We film close fly-throughs with our own pilots, and we repair our craft ourselves, mostly on site.
We want a 3.5 inch cinematic FPV quadcopter, complete and ready to fly.

1. Volume is 300 a year. It is a middle-priced product: cost matters, after mass and picture.
2. Take-off mass must stay below 250 g, the legal limit for its class. It must carry a positioning module of up to 9 g, 18 mm square.
3. One pack must give 9 minutes of calm flight. Full thrust must be at least five times the weight.
4. Ready to fly, it must fit a case compartment of 240 x 210 x 115 mm.
5. It uses our packs: 22.2 V, 550 mAh, 62 x 36 x 18 mm, 84 g, XT30 plug.
6. It carries our video set. The camera is 20 mm wide, with two M2 holes a side, 16 mm apart, and its own gyro. The transmitter is 33.5 x 33.5 x 13 mm, with M1.6 holes on a 20 mm square, and draws 10 W with the camera. The two antennas have 3.1 mm stems.
7. The pilot sets the camera by hand, without tools, from level to 25 degrees up.
8. In a hover, the camera may feel at most half of the airframe's rotor vibration.
9. A finger's push of 20 N on the lens surround, the module's holder or the frame's edge must do no harm.
10. It should survive a half-metre drop onto one corner.
11. Camera, transmitter, antennas and radio must come off without soldering.
12. The flight electronics must use the common 25.5 mm square M2 pattern.
13. Leave two places for small add-on modules.
14. It flies in dry air up to 40 °C.
15. The maker is a small model-aircraft workshop. It can't cut carbon-fibre sheet or print soft plastics.

---

**What 250 grams leaves**

Pack, video set and propellers take about 127 g before any structure. I aim for 240.5 g, which leaves just under 9.5 g for the module. The load cases are:

- Thrust: 4.5 N up at each motor.
- Pack: 84 g at seven times gravity pulls 6 N on its deck.
- Handling: 20 N at the lens guard, the module tray and the middle of a side brace.

**Where the rotors and the pack go**

| Choice | Taken | Weighed against it | Why it loses |
|---|---|---|---|
| Rotor centres | 124 mm wide, 95 mm long | 124 mm square | 124 + 89 = 213 mm long; the case allows 210 |
| | | 95 mm wide, 124 mm long | The front discs pass 6 mm apart, with no room for a 20 mm camera between them |
| Propellers | Open | Nylon rings, 10 x 1 mm | About 11 g for four, over the mass limit |
| Arms | One plate with the body | Bolted arms | Overlaps and screws use up mass that the module needs |
| Pack | Underneath | On top | It covers the transmitter's cooling fins and stands beside the antennas |
| Damping | Camera and transmitter together | Camera alone | See below |

The pack sits 10 mm behind the centre: 84 g x 10 mm balances the camera's 16.4 g x 52 mm.

**Keeping rotor hum out of the picture**

A hover needs about 13,000 rpm, or 215 Hz. Camera, transmitter and antennas form one pod of 56 g on four silicone dampers, each about 5 N/mm upright. Together they give √(20,000 / 0.056) / 2π = 95 Hz. The camera's 16.4 g alone would sit at 176 Hz on the same dampers, and the hum would roughly double.

With its rocking modes the pod spans an estimated 33 to 113 Hz. The highest passes 1 / ((215/113)² − 1) = 38 %. The slower modes lie in the propeller wash, and I leave them to the camera's gyro.

So soft a pod needs stops. After 0.4 mm sideways or downwards, the camera cheeks land on the base plate's nose and a tongue on the antenna mount lands in its tail. Washers of 7 mm under 5.5 mm holes keep the pod from being pulled out.

**Setting the camera by hand**

The camera hangs between two cheeks on four silicone bushes. The lower pair is the pivot. The upper pair runs in arc slots whose ends stop the tilt at 0 and 30 degrees. Flanged sleeves are screwed hard against the camera, and their length squeezes each bush by 0.15 mm a side. The screws stay tight while friction holds the angle.

The upper screw heads clear the front propellers by at least 1.8 mm; the pod can sway 1.3 mm there.

**Lift and current**

Each rotor carries 60 g in a hover. I choose 1404 motors of 2900 rpm/V, which give 3.3 mN m per ampere.

| | Needed in a hover | Motor gives |
|---|---|---|
| Torque, with the motor's own drag | 6.6 mN m at 2 A | 20 mN m rated, 34 peak at 10.45 A |
| Thrust | 0.6 N | about 4.4 N, estimated |

The motor's own two bearings carry the propeller directly, without gears. Its controller senses the rotor through back voltage, so no encoder is needed.

Hover power is 4 x 6.6 mN m x 1,361 rad/s = 36 W, plus 10 W for video. With losses that is about 2.3 A. The flight controller eases the throttle at 28 A, under the XT30's 30 A burst rating.

**A frame without carbon**

Aluminium of equal mass would be 2 mm thick against 4 mm of phenolic laminate, with about the same stiffness (70 x 2³ against 9 x 4³). A bent aluminium arm would also leave its motor tilted. I take the laminate.

At the inner end of the arm's slot 5.7 mm of width remains. Thrust gives 4.5 N x 39.6 mm / 15.2 mm³ = 12 MPa.

The side braces are 6.2 mm wide over their middle 30 mm, where a finger bends them most, and taper to 3.1 mm towards the motors.

The battery plate is 1.5 mm thick. Four ribs, 3 mm wide, pass the pack's 6 N to the standoffs: 1.5 N x 26.4 mm / 1.13 mm³ = 35 MPa. The brackets carry only small modules, and 2 mm is enough. With 2 mm for the plate and 2.5 mm for the brackets, the craft would be 1.6 g heavier and pass 250 g with a full module.

| Pieces | Material | Process | What it asks of the shape |
|---|---|---|---|
| Base plate 4 mm; braces 2.5; brackets 2; battery plate, pod carrier and top plate 1.5 | Phenolic laminate | Routed from sheet | Flat outlines; inside corners of 0.8 mm or more |
| Standoffs, pod posts, camera sleeves | Aluminium 7075-T6 | Turned | Round, drilled through |
| Dampers, bushes, grommets | Silicone | Compression moulded | Grooved rings that button into holes |
| Cheeks, lens hood, antenna, capacitor and tail mounts | PA12 | Sintered from powder | No supports or moulds; post and antenna seats reamed |
| Battery pad | Foam | Cut from sheet | Flat |
| Controller board | FR4 | Etched and reflowed | Tabs for sockets |

Motors, propellers, radio, capacitor, connectors and screws are bought.

**Wires that don't bridge the dampers**

Three leads from each motor run along the arm and dive through its slot to pads under the board. The front left leads go over the arm's edge, because a bracket covers that slot. The transmitter's harness has a bow of slack between pod and board. The camera and antenna leads have loops that let the top plate be lifted.

The 12 V socket has four pins and the two 5 V sockets have five, so a 5 V plug can't enter the 12 V socket.

**Building and repairing it**

1. Button the dampers into the base plate; screw on braces and motors, then capacitor, brackets and standoffs.
2. Peg the cheeks into the carrier and slide them over the nose. Add the antenna mount and posts.
3. Hang the board and solder from below, where all lead pads are open.
4. Fit camera, antennas, top plate with transmitter, and hood.
5. Close with the battery plate, then the power socket, propellers and pack.

A motor change takes the battery plate off, four motor screws, two propeller screws and three solder joints. A broken arm costs the whole base plate and nine motor-lead joints, since three sets of leads pass through closed slots.

**Check against the brief**

- Volume: met; no process needs costly tooling. Cost: not costed.
- Mass: 240.5 g without the module by calculation; to be weighed once the board carries its parts. With a full 9 g it reaches 240.5 + 9 = 249.5 g. That leaves 0.5 g for errors in the calculation, so the weighing may ask for lighter plates still. The model draws the board bare: whether 240.5 g includes its components isn't shown, and they must be added up first. The module's 18 mm square fits the tray, 20.4 mm wide inside.
- Flight time: to be tested. Using 80 % of the pack, 9 minutes allows 2.9 A against 2.3 A in a hover.
- Thrust: about seven times the weight by estimate; to be tested.
- Case: 213 x 184 x 100 mm, met.
- Packs and video set: met. Strap slots 45 mm apart clear the 36 mm pack; camera holes are 16 mm apart, transmitter screws 20 mm; slit 3 mm sockets grip the 3.1 mm stems; the video plug passes 12 V x 1 A = 12 W for 10 W.
- Tilt: 0 to 30 degrees, met. The friction's hold is to be tested.
- Vibration: 38 % by estimate; to be tested. The arms may ring near 100 Hz and again near hover speed, which would raise what the pod receives. Their frequencies must be worked out before release, and the arms reshaped if they meet 215 Hz.
- 20 N push: to be tested. The brace spans 90 mm and sees 20 N x 90 mm / 8 / 6.5 mm³ = 35 MPa if its ends are held rigidly, and twice that if they turn; an arm breaks at 50 N x 39.6 mm / 15.2 mm³ = 130 MPa. A brace 3.1 mm wide throughout would save about 0.5 g but could see 140 MPa. The tray's root sees about 14 MPa.
- Corner drop: missed. An arm breaks near 50 N after absorbing about 0.1 J, and the drop brings 1.2 J. Bought-in carbon plates would be about five times as strong and stiff. An arm would then absorb 0.1 J x 5² / 5 = 0.5 J, still too little: will the buyer accept a new base plate after such a drop?
- Removal without soldering: met; the video parts unplug at the transmitter, the receiver at the board.
- Electronics pattern: 25.5 mm square, turned 45 degrees, met.
- Add-on places: the rear bracket takes a through screw. The front bracket's screw hole lies over the arm, without room for a nut, so that module's M2 screw goes through the 3.8 mm slot beside it, between 7 mm washers. At the slot's rear end they reach 3.5 mm towards the arm, which is 4.9 mm away, and the leads run over 4 mm below the bracket. Places met, but a full positioning module leaves them only 0.5 g: the buyer must say what will fly together.
- 40 °C: to be tested. The board needs the air of flight and must not run loaded on the bench.
- Maker's limits: met; no carbon is cut, and soft pieces are moulded or cut, not printed.

Two more points stay open. The hood's walls stand 10.5 mm from the lens axis and 7.5 mm ahead of the barrel, which cuts the view to about 110 degrees. If that is too narrow for the buyer, the hood must become shorter or wider. There is no fuse; the XT30 is the only isolator. A short could start a fire: after a repair or crash, the pack must first feed the craft through a current-limiting XT30 lead. One set to 1 A must be bought and added to the box, as it isn't in the model yet; with the motors still, video and board draw about 0.6 A.

**What still holds up the release**

The model that follows has no arms that survive the corner drop. Its release waits for the buyer's answers on that, the view and the add-ons, and for the lead and sums named above.

design.py (build123d, millimetres) builds the pieces and their assembly, and ends with product, the parts list, where each made piece names the folder of its shop programs. Its other words: bodies: what moves as one, the first standing still; joins: how the copies of a body hold; joints: a tree, each at 0 in the pose drawn; holds_by: the pair that keeps a setting, or hand, or load; stops: copies that meet at the end of a range; cables: drawn only; order: each copy with the way it comes from, and how far; show: about six seconds of the product at work; in_place: wound, tied or threaded where it sits; yearly: how many are made in a year; spec: the ratings, loads, sizes and flows of such a product; drives: what moves each axis; tools: tool points with their payload; balances: it walks, flies, swims or balances. Part 1 of 2:

FILE: design.py
"""The nose points to -y and +x is the craft's left. Heights count from the deck, the underside of the base plate.
Outlines are lists of corners (x, y, corner radius)."""
import math

from build123d import *


# ---- Layout
ROTOR_X, ROTOR_Y = 62, 47.5
ARM_ANGLE = 37.5
QUARTERS = [(1, 1), (-1, 1), (-1, -1), (1, -1)]  # rear left, rear right, front right, front left
BLADE_ANGLE = 44  # first blade of the rear right propeller; the others mirror it
M2, M2_PITCH, M2_CLEAR = 2, 0.4, 2.2
M16, M16_PITCH, M16_CLEAR = 1.6, 0.35, 1.8

BASE_T, TRAY_T, POD_T = 4, 1.5, 1.5
BRACE_T, BRACKET_T = 2.5, 2
PLATE_BEVEL = 0.4  # on the upper edges of base and braces
MOTOR_CIRCLE, SHAFT_CLEAR = 9, 4.2  # 1404 motor face: four M2 on a 9 mm circle
BOARD_SQUARE = 25.5  # whoop controller pattern, M2, turned by 45 degrees
CAGE_X, CAGE_Y = 21.5, 15.3
FRONT_POST, REAR_POST = (8, -32), (9, 24)
WAIST = (30.3, 15.8, 12)
ARM_ROOT = [(14, 23.2, 1.5), (23, 26.2, 20)]
ARM_NECK = (52.6, 43.2, 4), (56, 38.2, 4)  # where the arm's two edges run into the motor pad
PAD_LOBE, PAD_VALLEY = (11.2, 3), (6.6, 8)  # reach and corner radius
ARM_SLOT = (30.4, 23.6, 3), (45, 34.4, 1.6)
SIDE_WINDOW = [(27.8, 11.5, 1.2), (27.8, -11.5, 1.2), (21.5, -4.5, 4), (21.5, 4.5, 4)]
CORE_WINDOW = [(21, 10.3, 1.3), (12, 15.8, 2), (1.5, 14.5, 1.5), (1.5, 1.5, 1.5), (12.5, 1.5, 2)]  # inner part
# The pod floats on its dampers; a knock takes up STOP_GAP and lands on the base: at the nose's shoulders and prongs, and in the tail's notch.
STOP_GAP, NOTCH_X, PRONG_X = 0.4, 4, 11
SHOULDER_X = 5.2  # the tongue's shoulders land beside the notch, and keep the rear posts off the board
BASE_TAIL = [(NOTCH_X, 21.5, 1.5), (NOTCH_X, 28.4, 1), (13.2, 28.4, 4)]
BASE_NOSE = [(12.8, -22.8, 2), (12.8, -37.2, 0.6), (PRONG_X, -37.2, 1.1), (PRONG_X, -40.6, 0.8), (7.5, -40.6, 1.5), (3.2, -33.5, 3), (5.8, -22, 2)]
BRACE_END = [(61.4, 15, 20), (58.3, 33, 10), (60.3, 38.8, 4), (64.3, 40.8, 3), (66.3, 44, 2), (71.3, 45.5, 2.5), (71.8, 57.2, 2.5),
             (60, 55.8, 3), (58.3, 52.5, 2), (54, 50.7, 2.5), (55.2, 38, 20)]
BUMPER_WINDOW = [(69.9, 55.2, 0.9), (69.6, 48.9, 0.9), (64, 54.5, 0.9)]
TRAY_EDGE = [(11, 50.5, 2.8), (11, 44.5, 3), (8.5, 41, 5), (8.5, 26, 8), (14, 20, 5), (24, 19, 2.5), (25, 14.6, 1.5), (27, 12.5, 2), (27, -12.5, 2),
             (25, -14.6, 1.5), (24, -19.3, 2.5), (17, -17.5, 3), (5, -20.8, 8)]  # battery plate
TRAY_WINDOWS = [[(18.5, -12.5, 2), (2.8, -17.6, 2), (2.4, -0.3, 2)], [(18.5, 12.5, 2), (2.8, 17.6, 2), (2.4, 0.3, 2)],
                [(19.5, 9.5, 1.5), (19.5, -9.5, 1.5), (7, 0, 1.5)]]  # inner parts
STRAP_X, STRAP_SLOT = 22.5, (2.3, 21)
TAIL_WINDOW = [(4.5, 42.5, 2), (2.5, 31.5, 2)]
POD_EDGE = [(11.7, 26.7, 2), (12, 21, 6), (16.4, 14.2, 3), (16.4, 10.8, 3), (14.2, 7, 6), (14.2, -7, 6), (16.4, -10.8, 3),
            (16.4, -13.8, 3), (14, -17.5, 6), (11.5, -35, 3)]
TOP_WINDOW = [(2.2, 21.8, 1.9), (5.2, 9, 40), (7.9, -11.5, 2.2)]
NOSE_WINDOW = [(4.6, -18, 1.5), (4.1, -26, 8), (1.9, -30.2, 2.2)]
CHEEK_WINDOW = [(11.7, -15.6, 0.9), (6.7, -19, 1.2), (8.2, -22, 2), (8.1, -26.5, 0.8), (10, -26.5, 0.8)]
TAIL_SLOT = (8.2, 19.4, 1.4), (9.2, 14.2, 1.5)
CARRIER_WINDOW = [(5.5, 20.4, 2), (11.2, 11, 3), (11.2, -11, 3), (5, -20.5, 3), (4.2, -32.5, 2)]
CARRIER_NOTCH = [(SHOULDER_X + STOP_GAP, 23.4, 1.2), (SHOULDER_X + STOP_GAP, 27.6, 1.2), (12.4, 27.6, 2.5)]
VTX_SQUARES = 20, 25.5  # transmitter patterns
FRONT_BRACKET = [(18.3, -12.3, 2.5), (25, -12.3, 2.5), (28, -23, 2), (40.5, -23, 1.2), (43, -19, 1.2), (49.6, -19, 2), (49.2, -30, 3),
                 (46, -34, 3), (40, -35.5, 4), (35, -36, 3), (25, -27, 4), (18.3, -19, 3)]
FRONT_BRACKET_SLOTS = [((35.6, -28.2, 2.5), (35.6, -30.2, 2.5)), ((45.8, -22.8, 1.9), (44.8, -26, 1.9))]
REAR_BRACKET = [(18.3, 12.3, 2.5), (31, 13.3, 5), (44, 13.3, 1), (45.5, 16.3, 1.2), (49, 16.3, 1.2), (50, 14.3, 0.5), (52.8, 15.8, 1), (51.5, 24, 4),
                (49, 28, 2), (42.5, 28.3, 2), (39, 20.5, 2), (33, 18.5, 4), (18.3, 18.5, 2.5)]
REAR_BRACKET_WINDOW = [(41.5, 19.3, 0.8), (50, 18.3, 0.9), (49, 25.8, 0.8), (46.3, 22, 1.5)]
BRACKET_HOLES = (43.4, -31), (44.6, 25.3)  # M2

# ---- Posts and damping
STANDOFF_D, STANDOFF_L = 3.5, 12
POST_D, SPIGOT_D, POST_THREAD, TAP_DRILL = 4, 3.2, 6.5, 1.6
EDGE_BREAK = 0.2
# Flange heights are as fitted; free, each is higher by its squeeze.
DAMPER_NECK, DAMPER_D, DAMPER_TIP, DAMPER_H, DAMPER_SQUEEZE = 5.5, 7, 4.4, 2, 0.3
DAMPER_RELIEF, DAMPER_LAND = 4.3, 0.8  # only its tips touch the post
GROMMET_NECK, GROMMET_D, GROMMET_ABOVE, GROMMET_BELOW, GROMMET_SQUEEZE = 3.2, 4.6, 1.9, 1.2, 0.2
BUSH_BORE, BUSH_NECK, BUSH_D, BUSH_OUTSIDE, BUSH_SQUEEZE = 3.2, 4.8, 7.5, 0.6, 0.15
WASHER_D, WASHER_T, NUT_H, LOCK_NUT_H = 8, 0.3, 1.6, 2.2
POST_WASHER_D = DAMPER_D  # wider than the damper's hole, so that the pod can't be pulled out of the base
SLEEVE_FLANGE = 0.4
CARRIER_Z = BASE_T + DAMPER_H
POD_Z = CARRIER_Z + POD_T
TOP_Z = 23
SPIGOT_L = POD_Z + DAMPER_H
POST_L = TOP_Z + DAMPER_H

CHEEK_IN, CHEEK_OUT, BOSS_D = PRONG_X + STOP_GAP, 13.9, 6.6
CHEEK_RIM, CHEEK_RIM_Z = 10.7, 21.4  # the upper edge is wider
POST_BORE, POST_LAND = POST_D - 0.05, 4  # reamed, on a land at each end
CHEEK_EDGE = [(-31, TOP_Z, 0), (-53.4, TOP_Z, 0), (-56, 21.3, 0), (-57.5, 18.5, 0), (-63.3, 1.5, 8), (-62.3, -5.5, 5), (-55.5, -9.8, 6),
              (-43, -4.5, 15), (-29.5, -4.5, 1), (-29.5, -STOP_GAP, 0.8), (-38, -STOP_GAP, 0.5), (-38, POD_Z, 0), (-22, POD_Z, 0), (-22, 9.3, 1), (-30, 10.3, 1.5)]  # (y, z)
CHEEK_GUSSET = [(5.8, -34.2, 0), (CHEEK_IN, -38.6, 0), (CHEEK_IN + 1, -38.6, 0), (CHEEK_IN + 1, -31, 0), (8, -31, 0)]
CHEEK_STOP = [(8.5, -36.3, 0), (CHEEK_IN, -38.6, 0), (CHEEK_OUT, -38.6, 0), (CHEEK_OUT, -36.3, 0)]  # over the nose's shoulder
CHEEK_PEG, PEG_D, PEG_HOLE, FOOT_W, FOOT_H = (9.2, -24.5), 2.4, 2.5, 4.6, 1.6  # keeps the cheek from swivelling on its post
CHEEK_HOLE = (-44.3, -2.2, 2.2)  # y, z, diameter
HOOD_W, HOOD_H, HOOD_EAR = 36, 32, 8  # HOOD_EAR: half the height of the straight sides
HOOD_FRONT, HOOD_DEPTH, EAR_RISE, JAW_BACK = 21.8, 5.5, 1.2, 13.2  # ahead of the camera's centre
HOOD_SLOT_IN, HOOD_SLOT_OUT, HOOD_RIB = 13.3, 15.3, 3.5
HOOD_BEVEL, HOOD_PLAY, HOOD_SEAT_D, JAW_W, LEAD_IN = (1.5, 3.5), 0.1, 19.6, 8, 0.4
CLAW_ANGLE, CLAW_W, CLAW_T, CLAW_BARB = 40, 3.6, 1, 0.45
ANTENNA_ROOT, ANTENNA_RAKE, ANTENNA_SPLAY = (13.9, 31.3, 25.1), 16.5, 11.4
SOCKET_D, SOCKET_L, WEB_TOP = 6, 8.5, (12.8, 29.6)
SOCKET_BORE, SOCKET_SLIT = 3, 1.2  # reamed 0.1 under the stem, and slit so that it springs
TONGUE_Y, TONGUE_T, TONGUE_Z = 25.6, 2, 1.5  # hangs in the base's notch
GPS_RIB, GPS_RIB_X, GPS_RIB_T = [(26, 20.4, 0), (45, 16.8, 0), (26, 14.5, 0)], 7.5, 1.6  # (y, z), under the tray
GPS_TRAY, GPS_TRAY_REAR, GPS_TRAY_TILT, GPS_WALL, GPS_FLOOR = (23, 27, 4), (52.5, 19), 11, 1.3, 1
GPS_TAPE, GPS_TAPE_Y = (18, 10, 0.5), -18  # from the tray's rear edge
SADDLE_WALL, SADDLE_L, SADDLE_PLAY, SADDLE_BOSS, SADDLE_SCREW, PILOT_D = 1.1, 5.5, 0.1, (4.4, 4.6), (8.2, 3.3), 1.5  # tail mount
FORK_X, FORK_Y, FORK_W, FORK_T, FORK_BARB, AERIAL_H = 4, 3.3, 1.8, 1, 0.3, 14
CAP_EYE, CAP_EYE_SPAN, CAP_EYE_D, CAP_EYE_BORE = (-37, 28.5), 18, 6, 3.6
CAP_RING_OFFSET, CAP_RING_D, CAP_BORE, CAP_MOUNT_H = 5.6, 10.4, 8.4, 7
CAP_KEY, CAP_KEY_H = ((0, 0, 2.05), (4.5, -3.3, 2.5)), BASE_T - 0.4  # lies in the arm's slot with 0.3 a side
CAP_HOOK, CAP_HOOK_ANGLE, CAP_BARB = (1, 3.5), -30, 0.5  # thickness and width
INSERT_D, INSERT_L = 3, 3  # M2 heat-set insert

# ---- Propeller: 3.5 inch, T-mount, 1.5 shaft and two M2 screws 5 apart
HUB_D, HUB_H, PROP_SCREWS, PROP_SHAFT = 11.8, 5, 5, 1.5
BLADE_EDGE, BLADE_CAMBER = 0.16, 0.04  # the camber is a part of the chord
# radius, leading edge (y, z), trailing edge (y, z), thickness
BLADE = [(3.9, 3.3, 4.1, -3.2, 1.0, 1.1), (9, 4.8, 4.4, -3.6, 0.8, 0.95), (16, 5.9, 4.5, -3.5, 0.8, 0.75), (25, 6.7, 4.4, -1.5, 1.3, 0.6),
         (34, 6.4, 3.9, 0.2, 2.0, 0.5), (40.5, 4.6, 3.5, 0.6, 2.45, 0.4), (44.4, 1.4, 3.1, 0.1, 2.8, 0.25)]

# ---- Motor: 1404, 2900 rpm/V
BELL_D, BELL_WALL, BELL_Z, BELL_H, SEAT_Z, SEAT_D, SHAFT_D, SHAFT_OUT = 17.9, 0.65, 4.6, 6.3, 12.2, 7.8, 2, 3
STATOR_D, STATOR_H, STATOR_Z, TEETH, POLES, AIR_GAP = 14, 4, 5.3, 9, 12, 0.2
LUG_D, LUG_H, TUBE_D, TUBE_H = 3.6, 3.2, 6, 9.6
BEARING_D, BEARING_H, BEARING_Z = 5, 2.5, (1.3, 7.1)  # MR52ZZ

# ---- Video system
VTX_W, VTX_H, VTX_STEP, VTX_FIN = 33.5, 13, 9, 3
COAX_PLUG_D, CAMERA_PLUG = 2, (6, 2.4)
VIDEO_PLUG_Z, ANTENNA_PLUG_AT, CAMERA_PLUG_AT = 3, (5.2, 2.2), (-1.4, 7.6)  # (x, z) over the transmitter's underside
CAMERA_W, CAMERA_H, CAMERA_BACK, CAMERA_FRONT = 20, 23.3, 8, 8
BARREL_D, BARREL_W, BARREL_BACK, BARREL_FRONT, GLASS_D = 22.6, 20.8, 11, 15.5, 17
CAMERA_CENTRE, CAMERA_TILT = (-51.6, 8.7), 14
TILT_RANGE = 0, 30
CAMERA_HOLES = [(-3, -7.4), (3, 7.4)]  # (y, z): pivot and locking screw, M2, 16 apart
SLEEVE_L = CHEEK_OUT + BUSH_OUTSIDE - CAMERA_W / 2
STEM_D, STEM_L, HEAD_D, HEAD_L = 3.1, 24.6, 13.8, 16

# ---- Electrics
BOARD_T, BOARD_W, BOARD_CORNER = 1.6, 40, 22
BOARD_TAIL, BOARD_USB, BOARD_PORTS = (31.5, 6.5), (29.5, 6.5), (29.5, 9.5)  # reach and half the width of each tab
PHASE_PAD_X, PHASE_PITCH = 18.3, 5.6
BATTERY_PAD_AT, CAP_PAD_AT, LEAD_HOLE = (3.2, 28.4), (5, 24.3), 2.4  # on the tail, either side of its middle
SH_PITCH, SH_SOCKET, SH_CAVITY, SH_GRIP = 1, (2, 2.9, 4.25), (1, 2, 3.5), 1.5  # JST SH: width beyond a pitch for each pin, thickness, length
PINS_12V, PINS_5V = 4, 5  # a 5 V lead's plug is too wide for the 12 V socket
VIDEO_SOCKET, MODULE_SOCKET, RADIO_SOCKET = (25.9, -4), (26.5, -4.5), (26.5, 4.5)  # one upright in the base's side window, two flat underneath
BOARD_TOP = -NUT_H - GROMMET_ABOVE
BOARD_Z = BOARD_TOP - BOARD_T
TRAY_Z = -STANDOFF_L - TRAY_T
BATTERY, BATTERY_Y, BATTERY_R = (36, 62, 18), 10, 2.5  # six cells, 550 mAh
GRIP_PAD, GRIP_PAD_Y = (30, 52, 2), 9
STRAP_W, STRAP_T, STRAP_Y = 15, 1, 2
XT30, XT30_GRIP, XT30_Y, XT30_PINS = (10.2, 8.5, 5.2), 6.5, 44, 5
XT30_CUP, XT30_WAIST = (2.6, 3.5), (1, 1.7, 0.7)  # solder cups; the finger groove's start, width and depth
AERIAL_D, AERIAL_L, AERIAL_HUB = 2.4, 46, (4, 6)  # 2.4 GHz T antenna
RECEIVER, RECEIVER_Y = (11, 10, 2), 25
CAP_D, CAP_L, CAP_TOP, CAP_LEGS = 8, 12, 8, 3.5  # 220 uF 35 V
BATTERY_Z = TRAY_Z - GRIP_PAD[2] - BATTERY[2]
DECK = STRAP_T - BATTERY_Z  # the craft rests on its strap

ON_FLOOR = (Align.CENTER, Align.CENTER, Align.MIN)


# ---- Outlines and patterns
def turned(point, angle, about=(0, 0)):
    """A corner or point turned about the origin, then moved to about."""
    c, s = math.cos(math.radians(angle)), math.sin(math.radians(angle))
    return (about[0] + point[0] * c - point[1] * s, about[1] + point[0] * s + point[1] * c, *point[2:])


def flipped(corners, sx, sy):
    return [(sx * x, sy * y, *rest) for x, y, *rest in corners]


def both_sides(corners):
    return corners + flipped(corners, -1, 1)[::-1]


def heading(angle, sx, sy):
    """An angle of the rear left quarter, mirrored into another."""
    return sy * (angle if sx > 0 else 180 - angle)


def face_up(edges):
    face = Face(Wire(edges))
    return face if face.normal_at().Z > 0 else -face


def outline(corners):
    """A face bounded by straight lines and corner arcs."""
    ends, edges = [], []
    for k, (x, y, r) in enumerate(corners):
        p = Vector(x, y)
        a, b = ((Vector(*corners[j][:2]) - p).normalized() for j in (k - 1, (k + 1) % len(corners)))
        half = math.acos(a.dot(b)) / 2
        ends.append((p + a * (r / math.tan(half)), p + (a + b).normalized() * (r / math.sin(half) - r), p + b * (r / math.tan(half))))
    for k, (start, middle, end) in enumerate(ends):
        if corners[k][2]:
            edges.append(Edge.make_three_point_arc(start, middle, end))
        edges.append(Edge.make_line(end, ends[(k + 1) % len(ends)][0]))
    return face_up(edges)


def taper_slot(a, b):
    """A slot between two round ends (x, y, radius)."""
    p, q = Vector(*a[:2]), Vector(*b[:2])
    way = (q - p).normalized()
    angle = math.degrees(math.acos((a[2] - b[2]) / (q - p).length))
    left, right = way.rotate(Axis.Z, angle), way.rotate(Axis.Z, -angle)
    return face_up([Edge.make_three_point_arc(p + left * a[2], p - way * a[2], p + right * a[2]), Edge.make_line(p + right * a[2], q + right * b[2]),
                    Edge.make_three_point_arc(q + right * b[2], q + way * b[2], q + left * b[2]), Edge.make_line(q + left * b[2], p + left * a[2])])


def square(side):
    return [(sx * side / 2, sy * side / 2) for sx, sy in QUARTERS]


def all_quarters(points):
    return [p for sx, sy in QUARTERS for p in flipped(points, sx, sy)]


ROTORS = all_quarters([(ROTOR_X, ROTOR_Y)])
LUGS = [turned((MOTOR_CIRCLE / 2, 0), 45 + 90 * k) for k in range(4)]
MOTOR_SCREWS = all_quarters([turned(lug, ARM_ANGLE, ROTORS[0]) for lug in LUGS])
CAGE_SCREWS = all_quarters([(CAGE_X, CAGE_Y)])
BOARD_SCREWS = [turned(p, 45) for p in square(BOARD_SQUARE)]
POSTS = both_sides([FRONT_POST, REAR_POST])
SADDLE_SCREWS = both_sides([(SADDLE_SCREW[0], XT30_Y + SADDLE_SCREW[1])])
GPS_RIM = Plane(Pos(0, *GPS_TRAY_REAR) * Rot(-GPS_TRAY_TILT, 0, 0))
CAP_RING = (CAP_EYE[0] + CAP_EYE_SPAN / 2, CAP_EYE[1] + CAP_RING_OFFSET)
PIVOT, LOCK = (turned(hole, -CAMERA_TILT, CAMERA_CENTRE) for hole in CAMERA_HOLES)
TILT_TRAVEL = [limit - CAMERA_TILT for limit in TILT_RANGE]


def antenna_plane(side):
    x, y, z = ANTENNA_ROOT
    way = Vector(side * math.tan(math.radians(ANTENNA_SPLAY)), math.tan(math.radians(ANTENNA_RAKE)), 1)
    return Plane((side * x, y, z), x_dir=Vector(0, 1, 0).cross(way), z_dir=way)


# ---- Laminate plates
def make_base_plate():
    pad = [turned((reach, 0, r), ARM_ANGLE + 135 - 45 * k, ROTORS[0]) for k, (reach, r) in enumerate([PAD_LOBE, PAD_VALLEY] * 3 + [PAD_LOBE])]
    arm = [*ARM_ROOT, ARM_NECK[0], *pad, ARM_NECK[1], WAIST]
    with BuildPart() as plate:
        with BuildSketch():
            add(outline(both_sides(BASE_TAIL + arm + flipped(arm[1:], 1, -1)[::-1] + BASE_NOSE)))
            for sx, sy in QUARTERS:
                add(taper_slot(*flipped(ARM_SLOT, sx, sy)), mode=Mode.SUBTRACT)
                add(outline(flipped(CORE_WINDOW, sx, sy)), mode=Mode.SUBTRACT)
            for sx in (1, -1):
                add(outline(flipped(SIDE_WINDOW, sx, 1)), mode=Mode.SUBTRACT)
        extrude(amount=BASE_T)
        chamfer(plate.edges().group_by(Axis.Z)[-1], PLATE_BEVEL)
        with Locations(*MOTOR_SCREWS, *CAGE_SCREWS, *BOARD_SCREWS):
            Hole(M2_CLEAR / 2)
        with Locations(*ROTORS):
            Hole(SHAFT_CLEAR / 2)
        with Locations(*POSTS):
            Hole(DAMPER_NECK / 2)
    return plate.part


def make_side_brace():
    """Ties a front arm to a rear one; its ends are the motors' bumpers."""
    with BuildPart() as brace:
        with BuildSketch():
            add(outline(BRACE_END + flipped(BRACE_END, 1, -1)[::-1]))
            for sy in (1, -1):
                add(outline(flipped(BUMPER_WINDOW, 1, sy)), mode=Mode.SUBTRACT)
        extrude(amount=BRACE_T)
        chamfer(brace.faces().sort_by(Axis.Z)[-1].outer_wire().edges(), PLATE_BEVEL)
        with Locations(*[p for p in MOTOR_SCREWS if p[0] > 0]):
            Hole(M2_CLEAR / 2)
        with Locations(*[p for p in ROTORS if p[0] > 0]):
            Hole(SHAFT_CLEAR / 2)
    return brace.part


def make_battery_plate():
    with BuildPart() as plate:
        with BuildSketch():
            add(outline(both_sides(TRAY_EDGE)))
            for sx in (1, -1):
                for window in TRAY_WINDOWS:
                    add(outline(flipped(window, sx, 1)), mode=Mode.SUBTRACT)
                with Locations((sx * (STRAP_X + STRAP_SLOT[0] / 2), 0)):
                    SlotOverall(*STRAP_SLOT[::-1], rotation=90, mode=Mode.SUBTRACT)
            add(outline(both_sides(TAIL_WINDOW)), mode=Mode.SUBTRACT)
        extrude(amount=TRAY_T)
        with Locations(*CAGE_SCREWS, *SADDLE_SCREWS):
            Hole(M2_CLEAR / 2)
    return plate.part


def make_top_plate():
    with BuildPart() as plate:
        with BuildSketch():
            add(outline(both_sides(POD_EDGE)))
            for window in TOP_WINDOW, NOSE_WINDOW:
                add(outline(both_sides(window)), mode=Mode.SUBTRACT)
            for sx in (1, -1):
                add(outline(flipped(CHEEK_WINDOW, sx, 1)), mode=Mode.SUBTRACT)
                add(taper_slot(*flipped(TAIL_SLOT, sx, 1)), mode=Mode.SUBTRACT)
        extrude(amount=POD_T)
        with Locations(*POSTS):
            Hole(M2_CLEAR / 2)
        with Locations(*square(VTX_SQUARES[0]), *square(VTX_SQUARES[1])):
            Hole(M16_CLEAR / 2)
    return plate.part


def make_pod_carrier():
    """The pod's floor: it lies on the dampers and bears the posts' shoulders."""
    with BuildPart() as plate:
        with BuildSketch():
            add(outline(both_sides(CARRIER_NOTCH + POD_EDGE[1:-1] + [(12, -36, 3.5)])))
            add(outline(both_sides(CARRIER_WINDOW)), mode=Mode.SUBTRACT)
        extrude(amount=POD_T)
        with Locations(*POSTS):
            Hole(SPIGOT_D / 2 + 0.05)
        with Locations(*both_sides([CHEEK_PEG])):
            Hole(PEG_HOLE / 2)
    return plate.part


def make_front_bracket():
    with BuildPart() as bracket:
        with BuildSketch():
            add(outline(FRONT_BRACKET))
            for slot in FRONT_BRACKET_SLOTS:
                add(taper_slot(*slot), mode=Mode.SUBTRACT)
        extrude(amount=BRACKET_T)
        with Locations((CAGE_X, -CAGE_Y), BRACKET_HOLES[0]):
            Hole(M2_CLEAR / 2)
    return bracket.part


def make_rear_bracket():
    with BuildPart() as bracket:
        with BuildSketch():
            add(outline(REAR_BRACKET))
            add(outline(REAR_BRACKET_WINDOW), mode=Mode.SUBTRACT)
        extrude(amount=BRACKET_T)
        with Locations((CAGE_X, CAGE_Y), BRACKET_HOLES[1]):
            Hole(M2_CLEAR / 2)
    return bracket.part


# ---- Turned pieces
def make_cage_standoff():
    with BuildPart() as standoff:
        Cylinder(STANDOFF_D / 2, STANDOFF_L, align=ON_FLOOR)
        chamfer(standoff.edges().filter_by(GeomType.CIRCLE), EDGE_BREAK)
        Hole(M2 / 2)
    return standoff.part


def make_pod_post():
    """The spigot's length sets the damper's squeeze, so that the screw under it can be tightened fully."""
    with BuildPart() as post:
        Cylinder(SPIGOT_D / 2, SPIGOT_L, align=ON_FLOOR)
        with Locations((0, 0, SPIGOT_L)):
            Cylinder(POST_D / 2, POST_L - SPIGOT_L, align=ON_FLOOR)
        rims = post.edges().filter_by(GeomType.CIRCLE).group_by(Axis.Z)
        chamfer(rims[0] + rims[-1], EDGE_BREAK)
        Hole(TAP_DRILL / 2)
        with Locations((0, 0, 0), (0, 0, POST_L - POST_THREAD)):
            Cylinder(M2 / 2, POST_THREAD, align=ON_FLOOR, mode=Mode.SUBTRACT)
    return post.part


def make_camera_sleeve():
    """Its screw draws it hard against the camera; its length sets the bush's squeeze."""
    with BuildPart() as sleeve:
        Cylinder(BUSH_BORE / 2, SLEEVE_L, align=ON_FLOOR)
        chamfer(sleeve.edges().sort_by(Axis.Z)[0], EDGE_BREAK)
        with Locations((0, 0, SLEEVE_L)):
            Cylinder(WASHER_D / 2, SLEEVE_FLANGE, align=ON_FLOOR)
        Hole(M2_CLEAR / 2)
    return sleeve.part


# ---- Rubber pieces
def spool(bore, neck, flange, below, grip, above):
    """A grommet whose groove runs from z = 0 to grip."""
    b, n, f, r = bore / 2, neck / 2, flange / 2, 0.35
    with BuildPart() as part:
        with BuildSketch(Plane.XZ):
            add(outline([(b, -below, 0), (f, -below, r), (f, 0, 0), (n, 0, 0), (n, grip, 0), (f, grip, 0), (f, grip + above, r), (b, grip + above, 0)]))
        revolve(axis=Axis.Z)
    return part.part


def make_pod_damper():
    """10 Shore A; its two cones give about 5 N/mm upright and 1.6 sideways. The 56 g pod swings at 33 to 113 Hz, and takes under 40 % of the rotors' 215 Hz in a hover."""
    high = DAMPER_H + DAMPER_SQUEEZE
    half = [(DAMPER_NECK / 2, 0), (DAMPER_D / 2, 0), (DAMPER_D / 2, 0.4), (DAMPER_TIP / 2, high), (SPIGOT_D / 2, high), (SPIGOT_D / 2, high - DAMPER_LAND), (DAMPER_RELIEF / 2, 0)]
    with BuildPart() as damper:
        with BuildSketch(Plane.XZ):
            add(outline([(r, -z, 0) for r, z in half] + [(r, BASE_T + z, 0) for r, z in half[::-1]]))
        revolve(axis=Axis.Z)
    return damper.part


def make_board_grommet():
    return spool(M2 + 0.1, GROMMET_NECK, GROMMET_D, GROMMET_BELOW + GROMMET_SQUEEZE, BOARD_T, GROMMET_ABOVE + GROMMET_SQUEEZE)


def make_camera_bush():
    """40 Shore A. Its groove is narrower than the cheek, so that both flanges press on it and keep the tilt."""
    return spool(BUSH_BORE, BUSH_NECK, BUSH_D, CHEEK_IN - CAMERA_W / 2 + BUSH_SQUEEZE, CHEEK_OUT - CHEEK_IN - 2 * BUSH_SQUEEZE, BUSH_OUTSIDE + BUSH_SQUEEZE)


def make_battery_pad():
    wide, long, thick = GRIP_PAD
    half = [(8, long / 2, 3), (8, long / 2 - 14, 4), (wide / 2, long / 2 - 19, 4), (wide / 2, -long / 2, 4)]
    with BuildPart() as pad:
        with BuildSketch():
            add(outline(both_sides(half)))
        extrude(amount=thick)
    return pad.part


# ---- Printed pieces
def post_seat():
    """The room for a post between carrier and top plate: a lead-in, and two lands with a relief between them."""
    r, wide = POST_BORE / 2, POST_BORE / 2 + LEAD_IN / 2
    side = [(r, POD_Z), (r, POD_Z + POST_LAND), (wide, POD_Z + POST_LAND + 0.6), (wide, TOP_Z - POST_LAND - 0.6), (r, TOP_Z - POST_LAND), (r, TOP_Z - 0.7), (r + LEAD_IN, TOP_Z)]
    with BuildPart() as seat:
        with BuildSketch(Plane.XZ):
            add(outline([(x, z, 0) for x, z in [(0, POD_Z), *side, (0, TOP_Z)]]))
        revolve(axis=Axis.Z)
    return seat.part


def make_left_cheek():
    """Its jaws reach round the nose of the base, and touch it only under a knock."""
    reach = math.dist(PIVOT, LOCK)
    lean = math.degrees(math.atan2(LOCK[1] - PIVOT[1], LOCK[0] - PIVOT[0]))
    seat = post_seat()
    with BuildPart() as cheek:
        with BuildSketch(Plane.YZ.offset(CHEEK_IN)):
            add(outline(CHEEK_EDGE))
            with Locations(PIVOT):
                Circle(BUSH_NECK / 2, mode=Mode.SUBTRACT)
            with Locations(CHEEK_HOLE[:2]):
                Circle(CHEEK_HOLE[2] / 2, mode=Mode.SUBTRACT)
            arc = [turned((reach, 0), lean - tilt, PIVOT) for tilt in (TILT_TRAVEL[0], 0, TILT_TRAVEL[1])]
            SlotArc(Edge.make_three_point_arc(*arc), BUSH_NECK + 0.1, mode=Mode.SUBTRACT)  # its ends stop the tilt
        extrude(amount=CHEEK_OUT - CHEEK_IN)
        with BuildSketch(Plane.YZ.offset(CHEEK_RIM)):
            add(outline([*CHEEK_EDGE[:3], (CHEEK_EDGE[1][0], CHEEK_RIM_Z, 0), (CHEEK_EDGE[0][0] - 1, CHEEK_RIM_Z, 0)]))
        extrude(amount=CHEEK_IN - CHEEK_RIM)
        with BuildSketch(Plane.XY.offset(POD_Z)):
            add(outline(CHEEK_GUSSET))
            with Locations(FRONT_POST):
                Circle(BOSS_D / 2)
        extrude(amount=TOP_Z - POD_Z)
        with BuildSketch(Plane.XY.offset(POD_Z)):
            add(outline(CHEEK_STOP))
        extrude(amount=BASE_T + STOP_GAP - POD_Z)
        with BuildSketch(Plane.XY.offset(POD_Z)):
            add(taper_slot((*CHEEK_PEG, FOOT_W / 2), (CHEEK_PEG[0], FRONT_POST[1], FOOT_W / 2)))
        extrude(amount=FOOT_H)
        with Locations((*CHEEK_PEG, CARRIER_Z)):
            Cylinder(PEG_D / 2, POD_T, align=ON_FLOOR)
        chamfer(cheek.edges().filter_by(GeomType.CIRCLE).filter_by_position(Axis.Z, CARRIER_Z, CARRIER_Z), LEAD_IN)
        with Locations(FRONT_POST):
            add(seat, mode=Mode.SUBTRACT)
        with Locations((*FRONT_POST, -DAMPER_H)):
            Cylinder(DAMPER_D / 2 + 0.6, 8, mode=Mode.SUBTRACT)  # room round the damper
    return cheek.part


def make_right_cheek():
    return mirror(make_left_cheek(), Plane.YZ)


def make_lens_hood():
    """Two nested guards round the lens. Two shoulders and two ribs sit on the barrel's face, four claws hook behind it, and two jaws key on its flats.

    It faces +z, from the camera's centre.
    """
    u, v, ear, jaw = HOOD_W / 2, HOOD_H / 2, HOOD_EAR, BARREL_W / 2 + HOOD_PLAY
    back, r, face = HOOD_FRONT - HOOD_DEPTH, BARREL_D / 2, BARREL_FRONT
    slot = [(HOOD_SLOT_OUT, ear + 1.2, 4), (9, 14.2, 0.3), (8.2, 13.3, 0.3), (HOOD_SLOT_IN, ear + 0.6, 3)]
    opening = [(jaw, ear, 2), (3.5, v - 1.7, 4)]
    rib = [(r - 1.2, face, 0), (r - 1.2, face + 1, 0), (v - 1.5, face + 3, 0), (v - 0.5, face + 3, 0), (v - 0.5, face + 0.8, 0), (r + 1.6, face, 0)]
    shoulder = [(5.8, ear + 0.4, 0), (8.2, 10.6, 0), (HOOD_SLOT_IN, ear - 1, 0)]
    hook = BARREL_BACK - 0.3
    claw = [(r, face, 0), (r + CLAW_T, face, 0), (r + CLAW_T, hook - 1.7, 0), (r + 0.2, hook - 1.7, 0), (r - CLAW_BARB, hook - 0.3, 0), (r - CLAW_BARB, hook, 0), (r, BARREL_BACK, 0)]
    with BuildPart() as hood:
        with BuildSketch(Plane.XY.offset(back)):
            rim = [(u, ear + 1.2, 3), (10.5, v, 14)]
            add(outline(both_sides(flipped(rim, 1, -1)[::-1] + rim)))
        extrude(amount=HOOD_DEPTH)
        with BuildSketch(Plane.YZ):  # the ears stand forward
            add(outline(both_sides([(ear + 1.2, HOOD_FRONT, 0), (ear - 0.2, HOOD_FRONT + EAR_RISE, 0)])))
        extrude(amount=u - 0.3, both=True)
        with BuildSketch(Plane.XZ):  # bevels away from the front propellers
            for sx in (1, -1):
                add(outline(flipped([(u - HOOD_BEVEL[0], back, 0), (u, back, 0), (u, back + HOOD_BEVEL[1], 0)], sx, 1)))
        extrude(amount=v, both=True, mode=Mode.SUBTRACT)
        with BuildSketch(Plane.XY.offset(back)):
            add(outline(both_sides(flipped(opening, 1, -1)[::-1] + opening)))
            for sx in (1, -1):
                add(outline(flipped(slot + flipped(slot, 1, -1)[::-1], sx, 1)))
        extrude(amount=HOOD_DEPTH + EAR_RISE, mode=Mode.SUBTRACT)
        with BuildSketch(Plane.XY.offset(face)):
            for sx in (1, -1):
                add(outline(flipped(shoulder + flipped(shoulder, 1, -1)[::-1], sx, 1)))
            Circle(HOOD_SEAT_D / 2, mode=Mode.SUBTRACT)
        extrude(amount=back + 0.7 - face)
        with BuildSketch(Plane.XY.offset(JAW_BACK)):
            with GridLocations(jaw + HOOD_SLOT_IN, 0, 2, 1):
                Rectangle(HOOD_SLOT_IN - jaw, JAW_W)
        extrude(amount=face - JAW_BACK)
        with BuildSketch(Plane.YZ):
            for side in (1, -1):
                add(outline(flipped(rib, side, 1)))
        extrude(amount=HOOD_RIB / 2, both=True)
        for sx, sy in QUARTERS:
            with BuildSketch(Plane.XZ.rotated((0, 0, heading(CLAW_ANGLE, sx, sy)))):
                add(outline(claw))
            extrude(amount=CLAW_W / 2, both=True)
    return hood.part


def make_antenna_mount():
    """Two sleeves on the rear posts, two antenna sockets, a tray for an 18 mm positioning module, and a tongue that stops the pod's sway and its sinking."""
    wide, long, high = GPS_TRAY
    tongue = [(REAR_POST[0] - 1, POD_Z + 2.5, 0), (REAR_POST[0] - 1, POD_Z, 0), (SHOULDER_X, POD_Z, 0), (SHOULDER_X, BASE_T + STOP_GAP, 0),
              (NOTCH_X - STOP_GAP, BASE_T + STOP_GAP, 0), (NOTCH_X - STOP_GAP, TONGUE_Z, 0.6)]
    seat = post_seat()
    with BuildPart() as mount:
        with BuildSketch(GPS_RIM):
            with Locations((0, -long / 2)):
                RectangleRounded(wide, long, 0.6)
        extrude(amount=-high)
        with BuildSketch(GPS_RIM):
            with Locations((0, -long / 2 + 0.5)):
                Rectangle(wide - 2 * GPS_WALL, long - 2 * GPS_WALL - 1)
        extrude(amount=GPS_FLOOR - high, mode=Mode.SUBTRACT)
        with BuildSketch(GPS_RIM):
            with Locations((0, -8)):
                Rectangle(10.5, 7.5)  # the module's lead and plug go down through it
        extrude(amount=-high, mode=Mode.SUBTRACT)
        split(bisect_by=Plane.XY.offset(TOP_Z), keep=Keep.BOTTOM)
        with Locations(*both_sides([(*REAR_POST, POD_Z)])):
            Cylinder(BOSS_D / 2, TOP_Z - POD_Z, align=ON_FLOOR)
        with BuildSketch(Plane.XZ.offset(-TONGUE_Y)):
            add(outline(both_sides(tongue)))
        extrude(amount=TONGUE_T / 2, both=True)
        for side in (1, -1):
            with BuildSketch(Plane.YZ.offset(side * GPS_RIB_X)):
                add(outline(GPS_RIB))
            extrude(amount=GPS_RIB_T / 2, both=True)
            socket = antenna_plane(side)
            on_axis = lambda z: tuple(socket.origin + socket.z_dir * ((z - socket.origin.Z) / socket.z_dir.Z))[:2]
            post = side * REAR_POST[0], REAR_POST[1]
            for sections in [(TOP_Z - 5.5, post), (TOP_Z, post)], [(TOP_Z, post), (TOP_Z + 1.8, (side * WEB_TOP[0], WEB_TOP[1]))]:
                for z, start in sections:  # a web from the sleeve to the socket, which rises behind the top plate to the socket's mouth
                    with BuildSketch(Plane.XY.offset(z)):
                        add(taper_slot((*start, BOSS_D / 2 - 0.2), (*on_axis(z), SOCKET_D / 2 - 0.2)))
                loft()
            with BuildSketch(socket):
                Circle(SOCKET_D / 2)
            extrude(amount=-SOCKET_L)
            with Locations(socket):
                CounterSinkHole(SOCKET_BORE / 2, SOCKET_BORE / 2 + LEAD_IN, SOCKET_L + 1, 60)
                Box(SOCKET_SLIT, SOCKET_D / 2 + 0.1, SOCKET_L, align=(Align.CENTER, Align.MIN, Align.MAX), mode=Mode.SUBTRACT)
        with BuildSketch(Plane.XY.offset(TOP_Z)):
            add(outline(both_sides(POD_EDGE)))
            offset(amount=0.2)
        extrude(amount=2 * POD_T, mode=Mode.SUBTRACT)
        with Locations(*both_sides([REAR_POST])):
            add(seat, mode=Mode.SUBTRACT)
    return mount.part


def make_tail_mount():
    """A saddle over the XT30: its front wall takes the plug's push, and two ribs in the finger grooves its pull. Two forks carry the radio's antenna.

    The origin lies on the battery plate, under the middle of the socket's front face.
    """
    x, top, (start, groove, deep) = XT30[0] / 2 + SADDLE_PLAY, XT30[2], XT30_WAIST
    roof, r = top + SADDLE_WALL, AERIAL_D / 2
    fork = [(r + FORK_T, roof, 0), (r + FORK_T, AERIAL_H + 2.2, 0), (r + 0.1, AERIAL_H + 2.2, 0), (r - FORK_BARB, AERIAL_H + 1.2, 0), (r - FORK_BARB, AERIAL_H - 1.2, 0),
            (r, AERIAL_H - 2.2, 0), (r, roof + 2, 0.8)]
    with BuildPart() as mount:
        with Locations((0, (SADDLE_L - SADDLE_WALL - SADDLE_PLAY) / 2)):
            Box(2 * (x + SADDLE_WALL), SADDLE_L + SADDLE_WALL + SADDLE_PLAY, roof, align=ON_FLOOR)
        with BuildSketch():
            with Locations((0, SADDLE_SCREW[1])):
                SlotCenterToCenter(2 * SADDLE_SCREW[0], SADDLE_BOSS[0] - 0.1)
        extrude(amount=SADDLE_BOSS[1])
        with BuildSketch():
            with Locations((0, SADDLE_L - SADDLE_PLAY)):
                Rectangle(2 * x, 2 * SADDLE_L)
            with Locations((0, start + groove / 2)):
                with GridLocations(2 * x, 0, 2, 1):
                    Rectangle(2 * deep, groove - 2 * SADDLE_PLAY, mode=Mode.SUBTRACT)
        extrude(amount=top, mode=Mode.SUBTRACT)
        with GridLocations(XT30_PINS, 0, 2, 1):
            Box(XT30_CUP[0] + 0.4, 2 * XT30_CUP[1], (top + XT30_CUP[0]) / 2 + 0.2, align=ON_FLOOR, mode=Mode.SUBTRACT)
        with Locations(*both_sides([SADDLE_SCREW])):
            Hole(PILOT_D / 2)
        for side in (1, -1):
            with BuildSketch(Plane.YZ.offset(side * FORK_X).shift_origin((side * FORK_X, FORK_Y, 0))):
                add(outline(both_sides(fork)))
                with Locations((0, AERIAL_H)):
                    Circle(r, mode=Mode.SUBTRACT)
            extrude(amount=FORK_W / 2, both=True)
    return mount.part


def make_capacitor_mount():
    """A ring between two eyes that are spaced like the rear posts; the origin is the eye that is screwed down."""
    eyes, ring = [(0, 0), (CAP_EYE_SPAN, 0)], (CAP_EYE_SPAN / 2, CAP_RING_OFFSET)
    r, ledge = CAP_D / 2, CAP_TOP - BASE_T
    foot, back = ledge - CAP_L, r + CAP_HOOK[0]
    hook = [(r, ledge, 0), (back - 0.3, ledge, 0), (back, 0, 0), (back, foot - 1.6, 0), (r + 0.2, foot - 1.6, 0), (r - CAP_BARB, foot - 0.4, 0), (r - CAP_BARB, foot - 0.15, 0),
            (r, foot + 0.2, 0)]
    with BuildPart() as mount:
        with BuildSketch() as plan:
            with Locations(*eyes):
                Circle(CAP_EYE_D / 2)
            with Locations(ring):
                Circle(CAP_RING_D / 2)
            for eye in eyes:
                add(taper_slot((*eye, 1.3), (*ring, 1.5)))
            fillet(plan.vertices().filter_by(lambda v: 2 < v.X < CAP_EYE_SPAN - 2 or abs(v.Y) > 0.5).filter_by(lambda v: abs(v.Y - ring[1]) > 0.01), 0.6)
        extrude(amount=CAP_MOUNT_H)
        with BuildSketch():
            add(taper_slot(*CAP_KEY))
        extrude(amount=-CAP_KEY_H)
        with Locations(Plane.XY.reverse().shift_origin(ring)):  # the can goes in from below, up to a ledge
            Hole(CAP_BORE / 2, ledge)
            Hole(CAP_BORE / 2 - 0.8)
        with Locations((*ring, CAP_MOUNT_H)):
            Hole(CAP_BORE / 2, CAP_MOUNT_H - ledge - 0.8)
        with BuildSketch(Plane(Pos(*ring) * Rot(0, 0, CAP_HOOK_ANGLE) * Plane.XZ.location)):
            for side in (1, -1):
                add(outline(flipped(hook, side, 1)))
        extrude(amount=CAP_HOOK[1] / 2, both=True)
        with Locations(eyes[1]):
            Hole(CAP_EYE_BORE / 2)
        with Locations((0, 0, CAP_MOUNT_H)):  # the screw draws the insert down onto the key
            CounterBoreHole(M2_CLEAR / 2, CAP_EYE_BORE / 2, CAP_MOUNT_H - INSERT_L)
            Hole(INSERT_D / 2, CAP_MOUNT_H)
    return mount.part


# ---- Propellers, bought
def blade_section(radius, lead_y, lead_z, trail_y, trail_z, thick):
    """A thin cambered aerofoil with a round nose, thickest ahead of its middle."""
    lead, trail = Vector(radius, lead_y, lead_z), Vector(radius, trail_y, trail_z)
    up = (trail - lead).normalized().cross(Vector(1, 0, 0))
    at = lambda part, rise: lead + (trail - lead) * part + up * (rise + 4 * part * (1 - part) * BLADE_CAMBER * (trail - lead).length)
    side = lambda way: [at(0, 0), at(0.06, way * 0.32 * thick), at(0.32, way * thick / 2), at(0.7, way * 0.33 * thick), at(1, way * BLADE_EDGE / 2)]
    upper, lower = (Edge.make_spline(side(way), parameters=[0, 0.1, 0.35, 0.7, 1]) for way in (1, -1))
    return Wire([upper, Edge.make_line(upper @ 1, lower @ 1), lower])


def make_propeller_ccw():
    blade = Solid.make_loft([blade_section(*row) for row in BLADE])
    with BuildPart() as propeller:
        Cone(HUB_D / 2, HUB_D / 2 - 0.2, HUB_H, align=ON_FLOOR)
        with PolarLocations(0, 3):
            add(blade)
        Hole(PROP_SHAFT / 2)
        with PolarLocations(PROP_SCREWS / 2, 4):  # two for the screws, and two that lighten the hub
            Hole(M2 / 2 + 0.05)
    return propeller.part


def make_propeller_cw():
    return mirror(make_propeller_ccw(), Plane.XZ)


# ---- Controller board: one edge faces each arm; the battery tail points back, the sockets' tab to the left and the USB tab to the right
def board_corners():
    tip = BOARD_W / math.sqrt(2)
    tab = lambda reach, half: [(tip - half, half, 1.5), (reach, half, 1.5), (reach, -half, 1.5), (tip - half, -half, 1.5)]
    blunt = [(BOARD_CORNER, tip - BOARD_CORNER, 2), (BOARD_CORNER, BOARD_CORNER - tip, 2)]
    return [turned(p, 45 - 90 * k) for k, end in enumerate([tab(*BOARD_TAIL), tab(*BOARD_PORTS), blunt, tab(*BOARD_USB)]) for p in end]


def make_controller_board():
    with BuildPart() as board:
        with BuildSketch():
            add(outline(board_corners()))
        extrude(amount=BOARD_T)
        with Locations(*square(BOARD_SQUARE)):
            Hole(GROMMET_NECK / 2)
        with Locations(*[turned(p, -45) for p in both_sides([BATTERY_PAD_AT])]):
            Hole(LEAD_HOLE / 2)
    return board.part


# ---- Motor, bought: its mounting face is z = 0
def ring(outer, inner, z, high):
    with BuildPart() as part:
        with BuildSketch(Plane.XY.offset(z)):
            Circle(outer / 2)
            Circle(inner / 2, mode=Mode.SUBTRACT)
        extrude(amount=high)
    return part.part


def make_motor_base():
    with BuildPart() as base:
        with Locations(*LUGS):
            Cylinder(LUG_D / 2, LUG_H, align=ON_FLOOR)
        with PolarLocations(0, 2, 45, 180):
            Box(MOTOR_CIRCLE, LUG_D - 0.8, LUG_H - 1, align=ON_FLOOR)
        Cylinder(TUBE_D / 2 + 0.5, LUG_H - 0.5, align=ON_FLOOR)
        Cylinder(TUBE_D / 2, TUBE_H, align=ON_FLOOR)
        Hole(BEARING_D / 2 - 0.5)
        Cylinder(BEARING_D / 2, BEARING_Z[0] + BEARING_H, align=ON_FLOOR, mode=Mode.SUBTRACT)
        with Locations((0, 0, BEARING_Z[1])):
            Cylinder(BEARING_D / 2, BEARING_H, align=ON_FLOOR, mode=Mode.SUBTRACT)
        with Locations(*LUGS):
            Hole(M2 / 2)
    return base.part


def make_motor_stator():
    with BuildPart() as stator:
        with BuildSketch(Plane.XY.offset(STATOR_Z)):
            Circle(STATOR_D / 2)
            Circle(STATOR_D / 2 - 0.5, mode=Mode.SUBTRACT)
            with PolarLocations(STATOR_D / 2, TEETH, 180 / TEETH):
                Rectangle(2, 1, mode=Mode.SUBTRACT)
            with PolarLocations(5.1, TEETH):
                Rectangle(3.2, 1.2)
            Circle(TUBE_D / 2 + 0.8)
            Circle(TUBE_D / 2, mode=Mode.SUBTRACT)
        extrude(amount=STATOR_H)
    return stator.part


def make_motor_winding():
    with BuildPart() as winding:
        with Locations((0, 0, STATOR_Z + STATOR_H / 2)):
            with PolarLocations(5.2, TEETH):
                Box(2.2, 2.8, STATOR_H + 1.8)
        fillet(winding.edges().filter_by(lambda e: abs(e.length - 2.2) < 0.01), 0.9)
        with Locations((0, 0, STATOR_Z + STATOR_H / 2)):
            with PolarLocations(5.2, TEETH):
                Box(2.2, 1.2, STATOR_H, mode=Mode.SUBTRACT)
        add(ring(9.4, 8.4, STATOR_Z - 0.6, 0.5))  # the links from coil to coil
    return winding.part


def make_motor_bearing():
    return ring(BEARING_D, SHAFT_D + 0.02, 0, BEARING_H)

def make_motor_bell():
    top, inner = BELL_Z + BELL_H, BELL_D / 2 - BELL_WALL
    with BuildPart() as bell:
        with BuildSketch(Plane.XZ):
            add(outline([(3.5, top - 0.5, 0), (inner + 0.2, top - 0.5, 0), (inner + 0.2, top, 0), (3.5, SEAT_Z - 0.3, 0)]))
        spoke = extrude(amount=0.7, both=True, mode=Mode.PRIVATE)
        with PolarLocations(0, 5):
            add(spoke)
        add(ring(BELL_D, 2 * inner, BELL_Z, BELL_H))
        add(ring(SEAT_D, SHAFT_D, TUBE_H + 0.2, SEAT_Z - TUBE_H - 0.2))
        add(ring(SHAFT_D + 0.8, SHAFT_D, TUBE_H + 0.03, 0.2))
        with PolarLocations(PROP_SCREWS / 2, 2):
            Hole(M2 / 2)
    return bell.part


def make_motor_magnets():
    outer = BELL_D - 2 * BELL_WALL
    with BuildPart() as magnets:
        add(ring(outer, STATOR_D + 2 * AIR_GAP, STATOR_Z - 0.3, STATOR_H + 0.6))
        with PolarLocations(outer / 2 - 1.1, POLES):
            Box(2, 0.5, 2 * SEAT_Z, mode=Mode.SUBTRACT)
    return magnets.part


def make_motor_shaft():
    """With the clip under the lower bearing."""
    with BuildPart() as shaft:
        with Locations((0, 0, 0.3)):
            Cylinder(SHAFT_D / 2, SEAT_Z - 0.3, align=ON_FLOOR)
        with Locations((0, 0, SEAT_Z)):
            Cylinder(PROP_SHAFT / 2, SHAFT_OUT, align=ON_FLOOR)
        chamfer(shaft.edges().sort_by(Axis.Z)[-1], EDGE_BREAK)
        with Locations((0, 0, BEARING_Z[0] - 0.43)):
            Cylinder(1.7, 0.4, align=ON_FLOOR)
    return shaft.part


# ---- Video system, bought
USB_PORT = (9, 3.2, 10.8)  # USB-C: width, height, centre over the transmitter's underside


def make_transmitter():
    half = VTX_W / 2
    with BuildPart() as case:
        with BuildSketch():
            RectangleRounded(VTX_W, VTX_W, 3)
        extrude(amount=VTX_STEP)
        chamfer(case.edges().group_by(Axis.Z)[0], 0.9)
        with BuildSketch(Plane.XY.offset(VTX_STEP)):
            RectangleRounded(VTX_W - 3, VTX_W - 3, 2)
            with Locations(*square(VTX_W - 4)):
                RectangleRounded(7.5, 7.5, 2.5, mode=Mode.SUBTRACT)
            with Locations((-half + 2, 0)):
                Rectangle(4, 14)
        extrude(amount=VTX_H - VTX_STEP)
        with BuildSketch(Plane.YZ) as groove:  # cooling fins behind the smooth field; their grooves run out in a curve
            add(outline([(2.5, VTX_H, 0), (7, VTX_H - VTX_FIN, 9), (half, VTX_H - VTX_FIN, 0), (half, VTX_H, 0)]))
        cutter = extrude(groove.sketch, amount=0.8, both=True, mode=Mode.PRIVATE)
        with GridLocations(2.3, 0, 6, 1):
            add(cutter, mode=Mode.SUBTRACT)
        with Locations((0, 0, VTX_H)):  # a comb on each side of the field, and one ahead of it
            with GridLocations(18, 2.2, 2, 7):
                Box(7, 1.2, 2 * VTX_FIN - 2, mode=Mode.SUBTRACT)
            with Locations((0, -half)):
                with GridLocations(2.3, 0, 6, 1):
                    Box(1.4, 6, 2 * VTX_FIN - 2, mode=Mode.SUBTRACT)
        with Locations((-half + 1.6, -0.5, VTX_H)):  # the link button, sunk over the port
            Cylinder(1.1, 0.8, mode=Mode.SUBTRACT)
            with Locations((0, 0, -0.4)):
                Cylinder(0.8, 0.35, align=ON_FLOOR)
        with Locations(*[(*p, VTX_STEP) for p in all_quarters([(half - 1.7, 9)])]):  # the case's own screws
            Cylinder(1.2, 0.6, align=ON_FLOOR)
            with Locations((0, 0, 0.6)):
                Box(1.3, 0.35, 0.7, mode=Mode.SUBTRACT)
                Box(0.35, 1.3, 0.7, mode=Mode.SUBTRACT)
        with Locations((0, 0, 5.7)):  # ribbed flanks
            with GridLocations(VTX_W, 1.9, 2, 14):
                Box(1.6, 1.2, 4, mode=Mode.SUBTRACT)
            with GridLocations(19, VTX_W, 2, 2):
                with GridLocations(2, 0, 4, 1):
                    Box(0.9, 1.6, 4, mode=Mode.SUBTRACT)
        with BuildSketch(Plane.YZ.offset(-half)):
            with Locations((0, USB_PORT[2])):
                SlotOverall(*USB_PORT[:2])
        extrude(amount=3, mode=Mode.SUBTRACT)
        with Locations((0, half, VIDEO_PLUG_Z)):  # sockets: the six-pin plug and both antennas behind, the camera in front
            Box(7, 4, 2.8, mode=Mode.SUBTRACT)
        with BuildSketch(Plane.XZ.offset(-half)):
            with Locations(*both_sides([ANTENNA_PLUG_AT])):
                Circle(COAX_PLUG_D / 2)
        extrude(amount=2, mode=Mode.SUBTRACT)
        with Locations((CAMERA_PLUG_AT[0], -half, CAMERA_PLUG_AT[1])):
            Box(CAMERA_PLUG[0], 4, CAMERA_PLUG[1], mode=Mode.SUBTRACT)
        with Locations(*[(*p, VTX_H) for p in square(VTX_SQUARES[0])]):
            Hole(M16 / 2, 3.5)
        with Locations(*[(*p, VTX_STEP) for p in square(VTX_SQUARES[1])]):
            Hole(M2_CLEAR / 2)
    return case.part


def make_transmitter_port():
    with BuildPart() as port:
        with BuildSketch(Plane.YZ.offset(-VTX_W / 2)):
            with Locations((0, USB_PORT[2])):
                SlotOverall(*USB_PORT[:2])
        extrude(amount=3)
        with BuildSketch(Plane.YZ.offset(-VTX_W / 2)):
            with Locations((0, USB_PORT[2])):
                SlotOverall(USB_PORT[0] - 0.7, USB_PORT[1] - 0.7)
                Rectangle(6.6, 0.7, mode=Mode.SUBTRACT)
        extrude(amount=2, mode=Mode.SUBTRACT)
    return port.part


def make_video_plug():
    with BuildPart() as plug:
        with Locations((0, VTX_W / 2 - 0.5, VIDEO_PLUG_Z)):
            Box(7.04, 3, 2.8)
    return plug.part


def make_antenna_plug():
    with BuildPart() as plug:
        with BuildSketch(Plane.XZ.offset(2)):
            Circle(COAX_PLUG_D / 2 + 0.005)
        extrude(amount=-3.5)
    return plug.part


def make_camera_plug():
    with BuildPart() as plug:
        with Locations((0, 0.5, 0)):
            Box(CAMERA_PLUG[0] + 0.04, 3, CAMERA_PLUG[1])
    return plug.part


def make_camera():
    """It looks along -y."""
    v = CAMERA_H / 2
    with BuildPart() as camera:
        with BuildSketch(Plane.YZ):
            side = [(-CAMERA_FRONT, v, 1), (-1, v, 1), (CAMERA_BACK, v - 3.2, 1.5)]
            add(outline(side + flipped(side, 1, -1)[::-1]))
        extrude(amount=CAMERA_W / 2, both=True)
        with BuildSketch(Plane.XZ.offset(CAMERA_FRONT)):
            Circle(CAMERA_W / 2 - 0.3)
        extrude(amount=BARREL_BACK - CAMERA_FRONT)
        with BuildSketch(Plane.XZ.offset(BARREL_BACK)):
            Circle(BARREL_D / 2)
            Rectangle(BARREL_W, BARREL_D, mode=Mode.INTERSECT)
        extrude(amount=BARREL_FRONT - BARREL_BACK)
        chamfer(camera.faces().sort_by(Axis.Y)[0].edges(), 0.4)
        with BuildSketch(Plane.XZ.offset(BARREL_FRONT)):
            Circle(GLASS_D / 2 + 1.2)
        extrude(amount=0.7, taper=30)
        with BuildSketch(Plane.XZ.offset(BARREL_FRONT - 1)):
            Circle(GLASS_D / 2)
        extrude(amount=2, mode=Mode.SUBTRACT)
        for side in (1, -1):
            with BuildSketch(Plane.YZ.offset(side * CAMERA_W / 2)):
                with Locations(*CAMERA_HOLES):
                    Circle(M2 / 2)
            extrude(amount=-side * 3.2, mode=Mode.SUBTRACT)
    return camera.part


def make_lens():
    r, back = GLASS_D / 2, 1 - BARREL_FRONT
    with BuildPart() as lens:
        with BuildSketch():
            with BuildLine():
                Polyline((0, back - 2.2), (0, back), (r, back), (r, back - 1.1))
                TangentArc((0, back - 2.2), (r, back - 1.1), tangent=(1, 0))
            make_face()
        revolve(axis=Axis.Y)
    return lens.part


def make_antenna():
    s, r, top = STEM_D / 2, HEAD_D / 2, STEM_L + HEAD_L
    with BuildPart() as antenna:
        with BuildSketch(Plane.XZ):
            add(outline([(0, -SOCKET_L, 0), (s, -SOCKET_L, 0), (s, STEM_L - 2.5, 0), (3.1, STEM_L - 2.5, 0), (3.1, STEM_L, 0), (r - 0.9, STEM_L, 0.8),
                         (r, STEM_L + 4, 0), (r - 0.9, top - 0.4, 0.6), (4.4, top - 0.4, 0), (4, top, 0), (0, top, 0)]))
        revolve(axis=Axis.Z)
        with Locations((0, 0, top - 4.5)):
            with PolarLocations(r - 0.1, 4, 60):
                Box(2, 1.2, 11, rotation=(0, -4.5, 0), mode=Mode.SUBTRACT)
    return antenna.part


# ---- Supply and radio, bought
def make_battery():
    with BuildPart() as pack:
        Box(*BATTERY, align=ON_FLOOR)
        fillet(pack.edges().filter_by(Axis.Y), BATTERY_R)
        fillet(pack.faces().filter_by(Axis.Y).edges(), 1)
    return pack.part


def make_battery_strap():
    """Drawn tight over the battery plate, through its slots and round the pack."""
    inner = [(STRAP_X, -STANDOFF_L, 0), (STRAP_X, TRAY_Z - 0.6, 2), (BATTERY[0] / 2 - 0.5, BATTERY_Z, BATTERY_R)]
    outer = [(STRAP_X + STRAP_T, STRAP_T - STANDOFF_L, STRAP_T), (STRAP_X + STRAP_T, TRAY_Z - 0.7, 3), (BATTERY[0] / 2 + 0.3, BATTERY_Z - STRAP_T, BATTERY_R + STRAP_T)]
    with BuildPart() as strap:
        with BuildSketch(Plane.XZ):
            add(outline(both_sides(outer)))
            add(outline(both_sides(inner)), mode=Mode.SUBTRACT)
        extrude(amount=STRAP_W / 2, both=True)
    return strap.part


def xt30_face(less):
    """The keyed section of an XT30 plug."""
    x, z = XT30[0] / 2 - less, XT30[2] / 2 - less
    return outline([(x, z, 0.3), (x, -z, 0.3), (1.4 - x, -z, 0), (-x, 1.2 - z, 0), (-x, z - 1.2, 0), (1.4 - x, z, 0)])


def make_power_socket():
    with BuildPart() as socket:
        with BuildSketch(Plane.XZ):
            add(xt30_face(0))
        extrude(amount=-XT30[1])
        with BuildSketch(Plane.XZ.offset(-XT30[1])):
            add(xt30_face(0.6))
        extrude(amount=5.5, mode=Mode.SUBTRACT)
        start, groove, deep = XT30_WAIST
        with Locations((0, start + groove / 2)):
            with GridLocations(XT30[0], 0, 2, 1):
                Box(2 * deep, groove, XT30[2], mode=Mode.SUBTRACT)
        with BuildSketch(Plane.XZ):
            with GridLocations(XT30_PINS, 0, 2, 1):
                Circle(XT30_CUP[0] / 2)
        extrude(amount=XT30_CUP[1])
    return socket.part


def make_battery_plug():
    with BuildPart() as plug:
        with BuildSketch(Plane.XZ):
            add(xt30_face(0))
        extrude(amount=-XT30_GRIP)
        with BuildSketch(Plane.XZ):
            add(xt30_face(0.6))
        extrude(amount=5.4)
    return plug.part


def make_harness_socket(pins):
    """JST SH; its mouth faces +z."""
    with BuildPart() as socket:
        Box(pins * SH_PITCH + SH_SOCKET[0], *SH_SOCKET[1:], align=ON_FLOOR)
        with Locations((0, 0, SH_SOCKET[2] - SH_CAVITY[2])):
            Box(pins * SH_PITCH + SH_CAVITY[0], *SH_CAVITY[1:], align=ON_FLOOR, mode=Mode.SUBTRACT)
    return socket.part
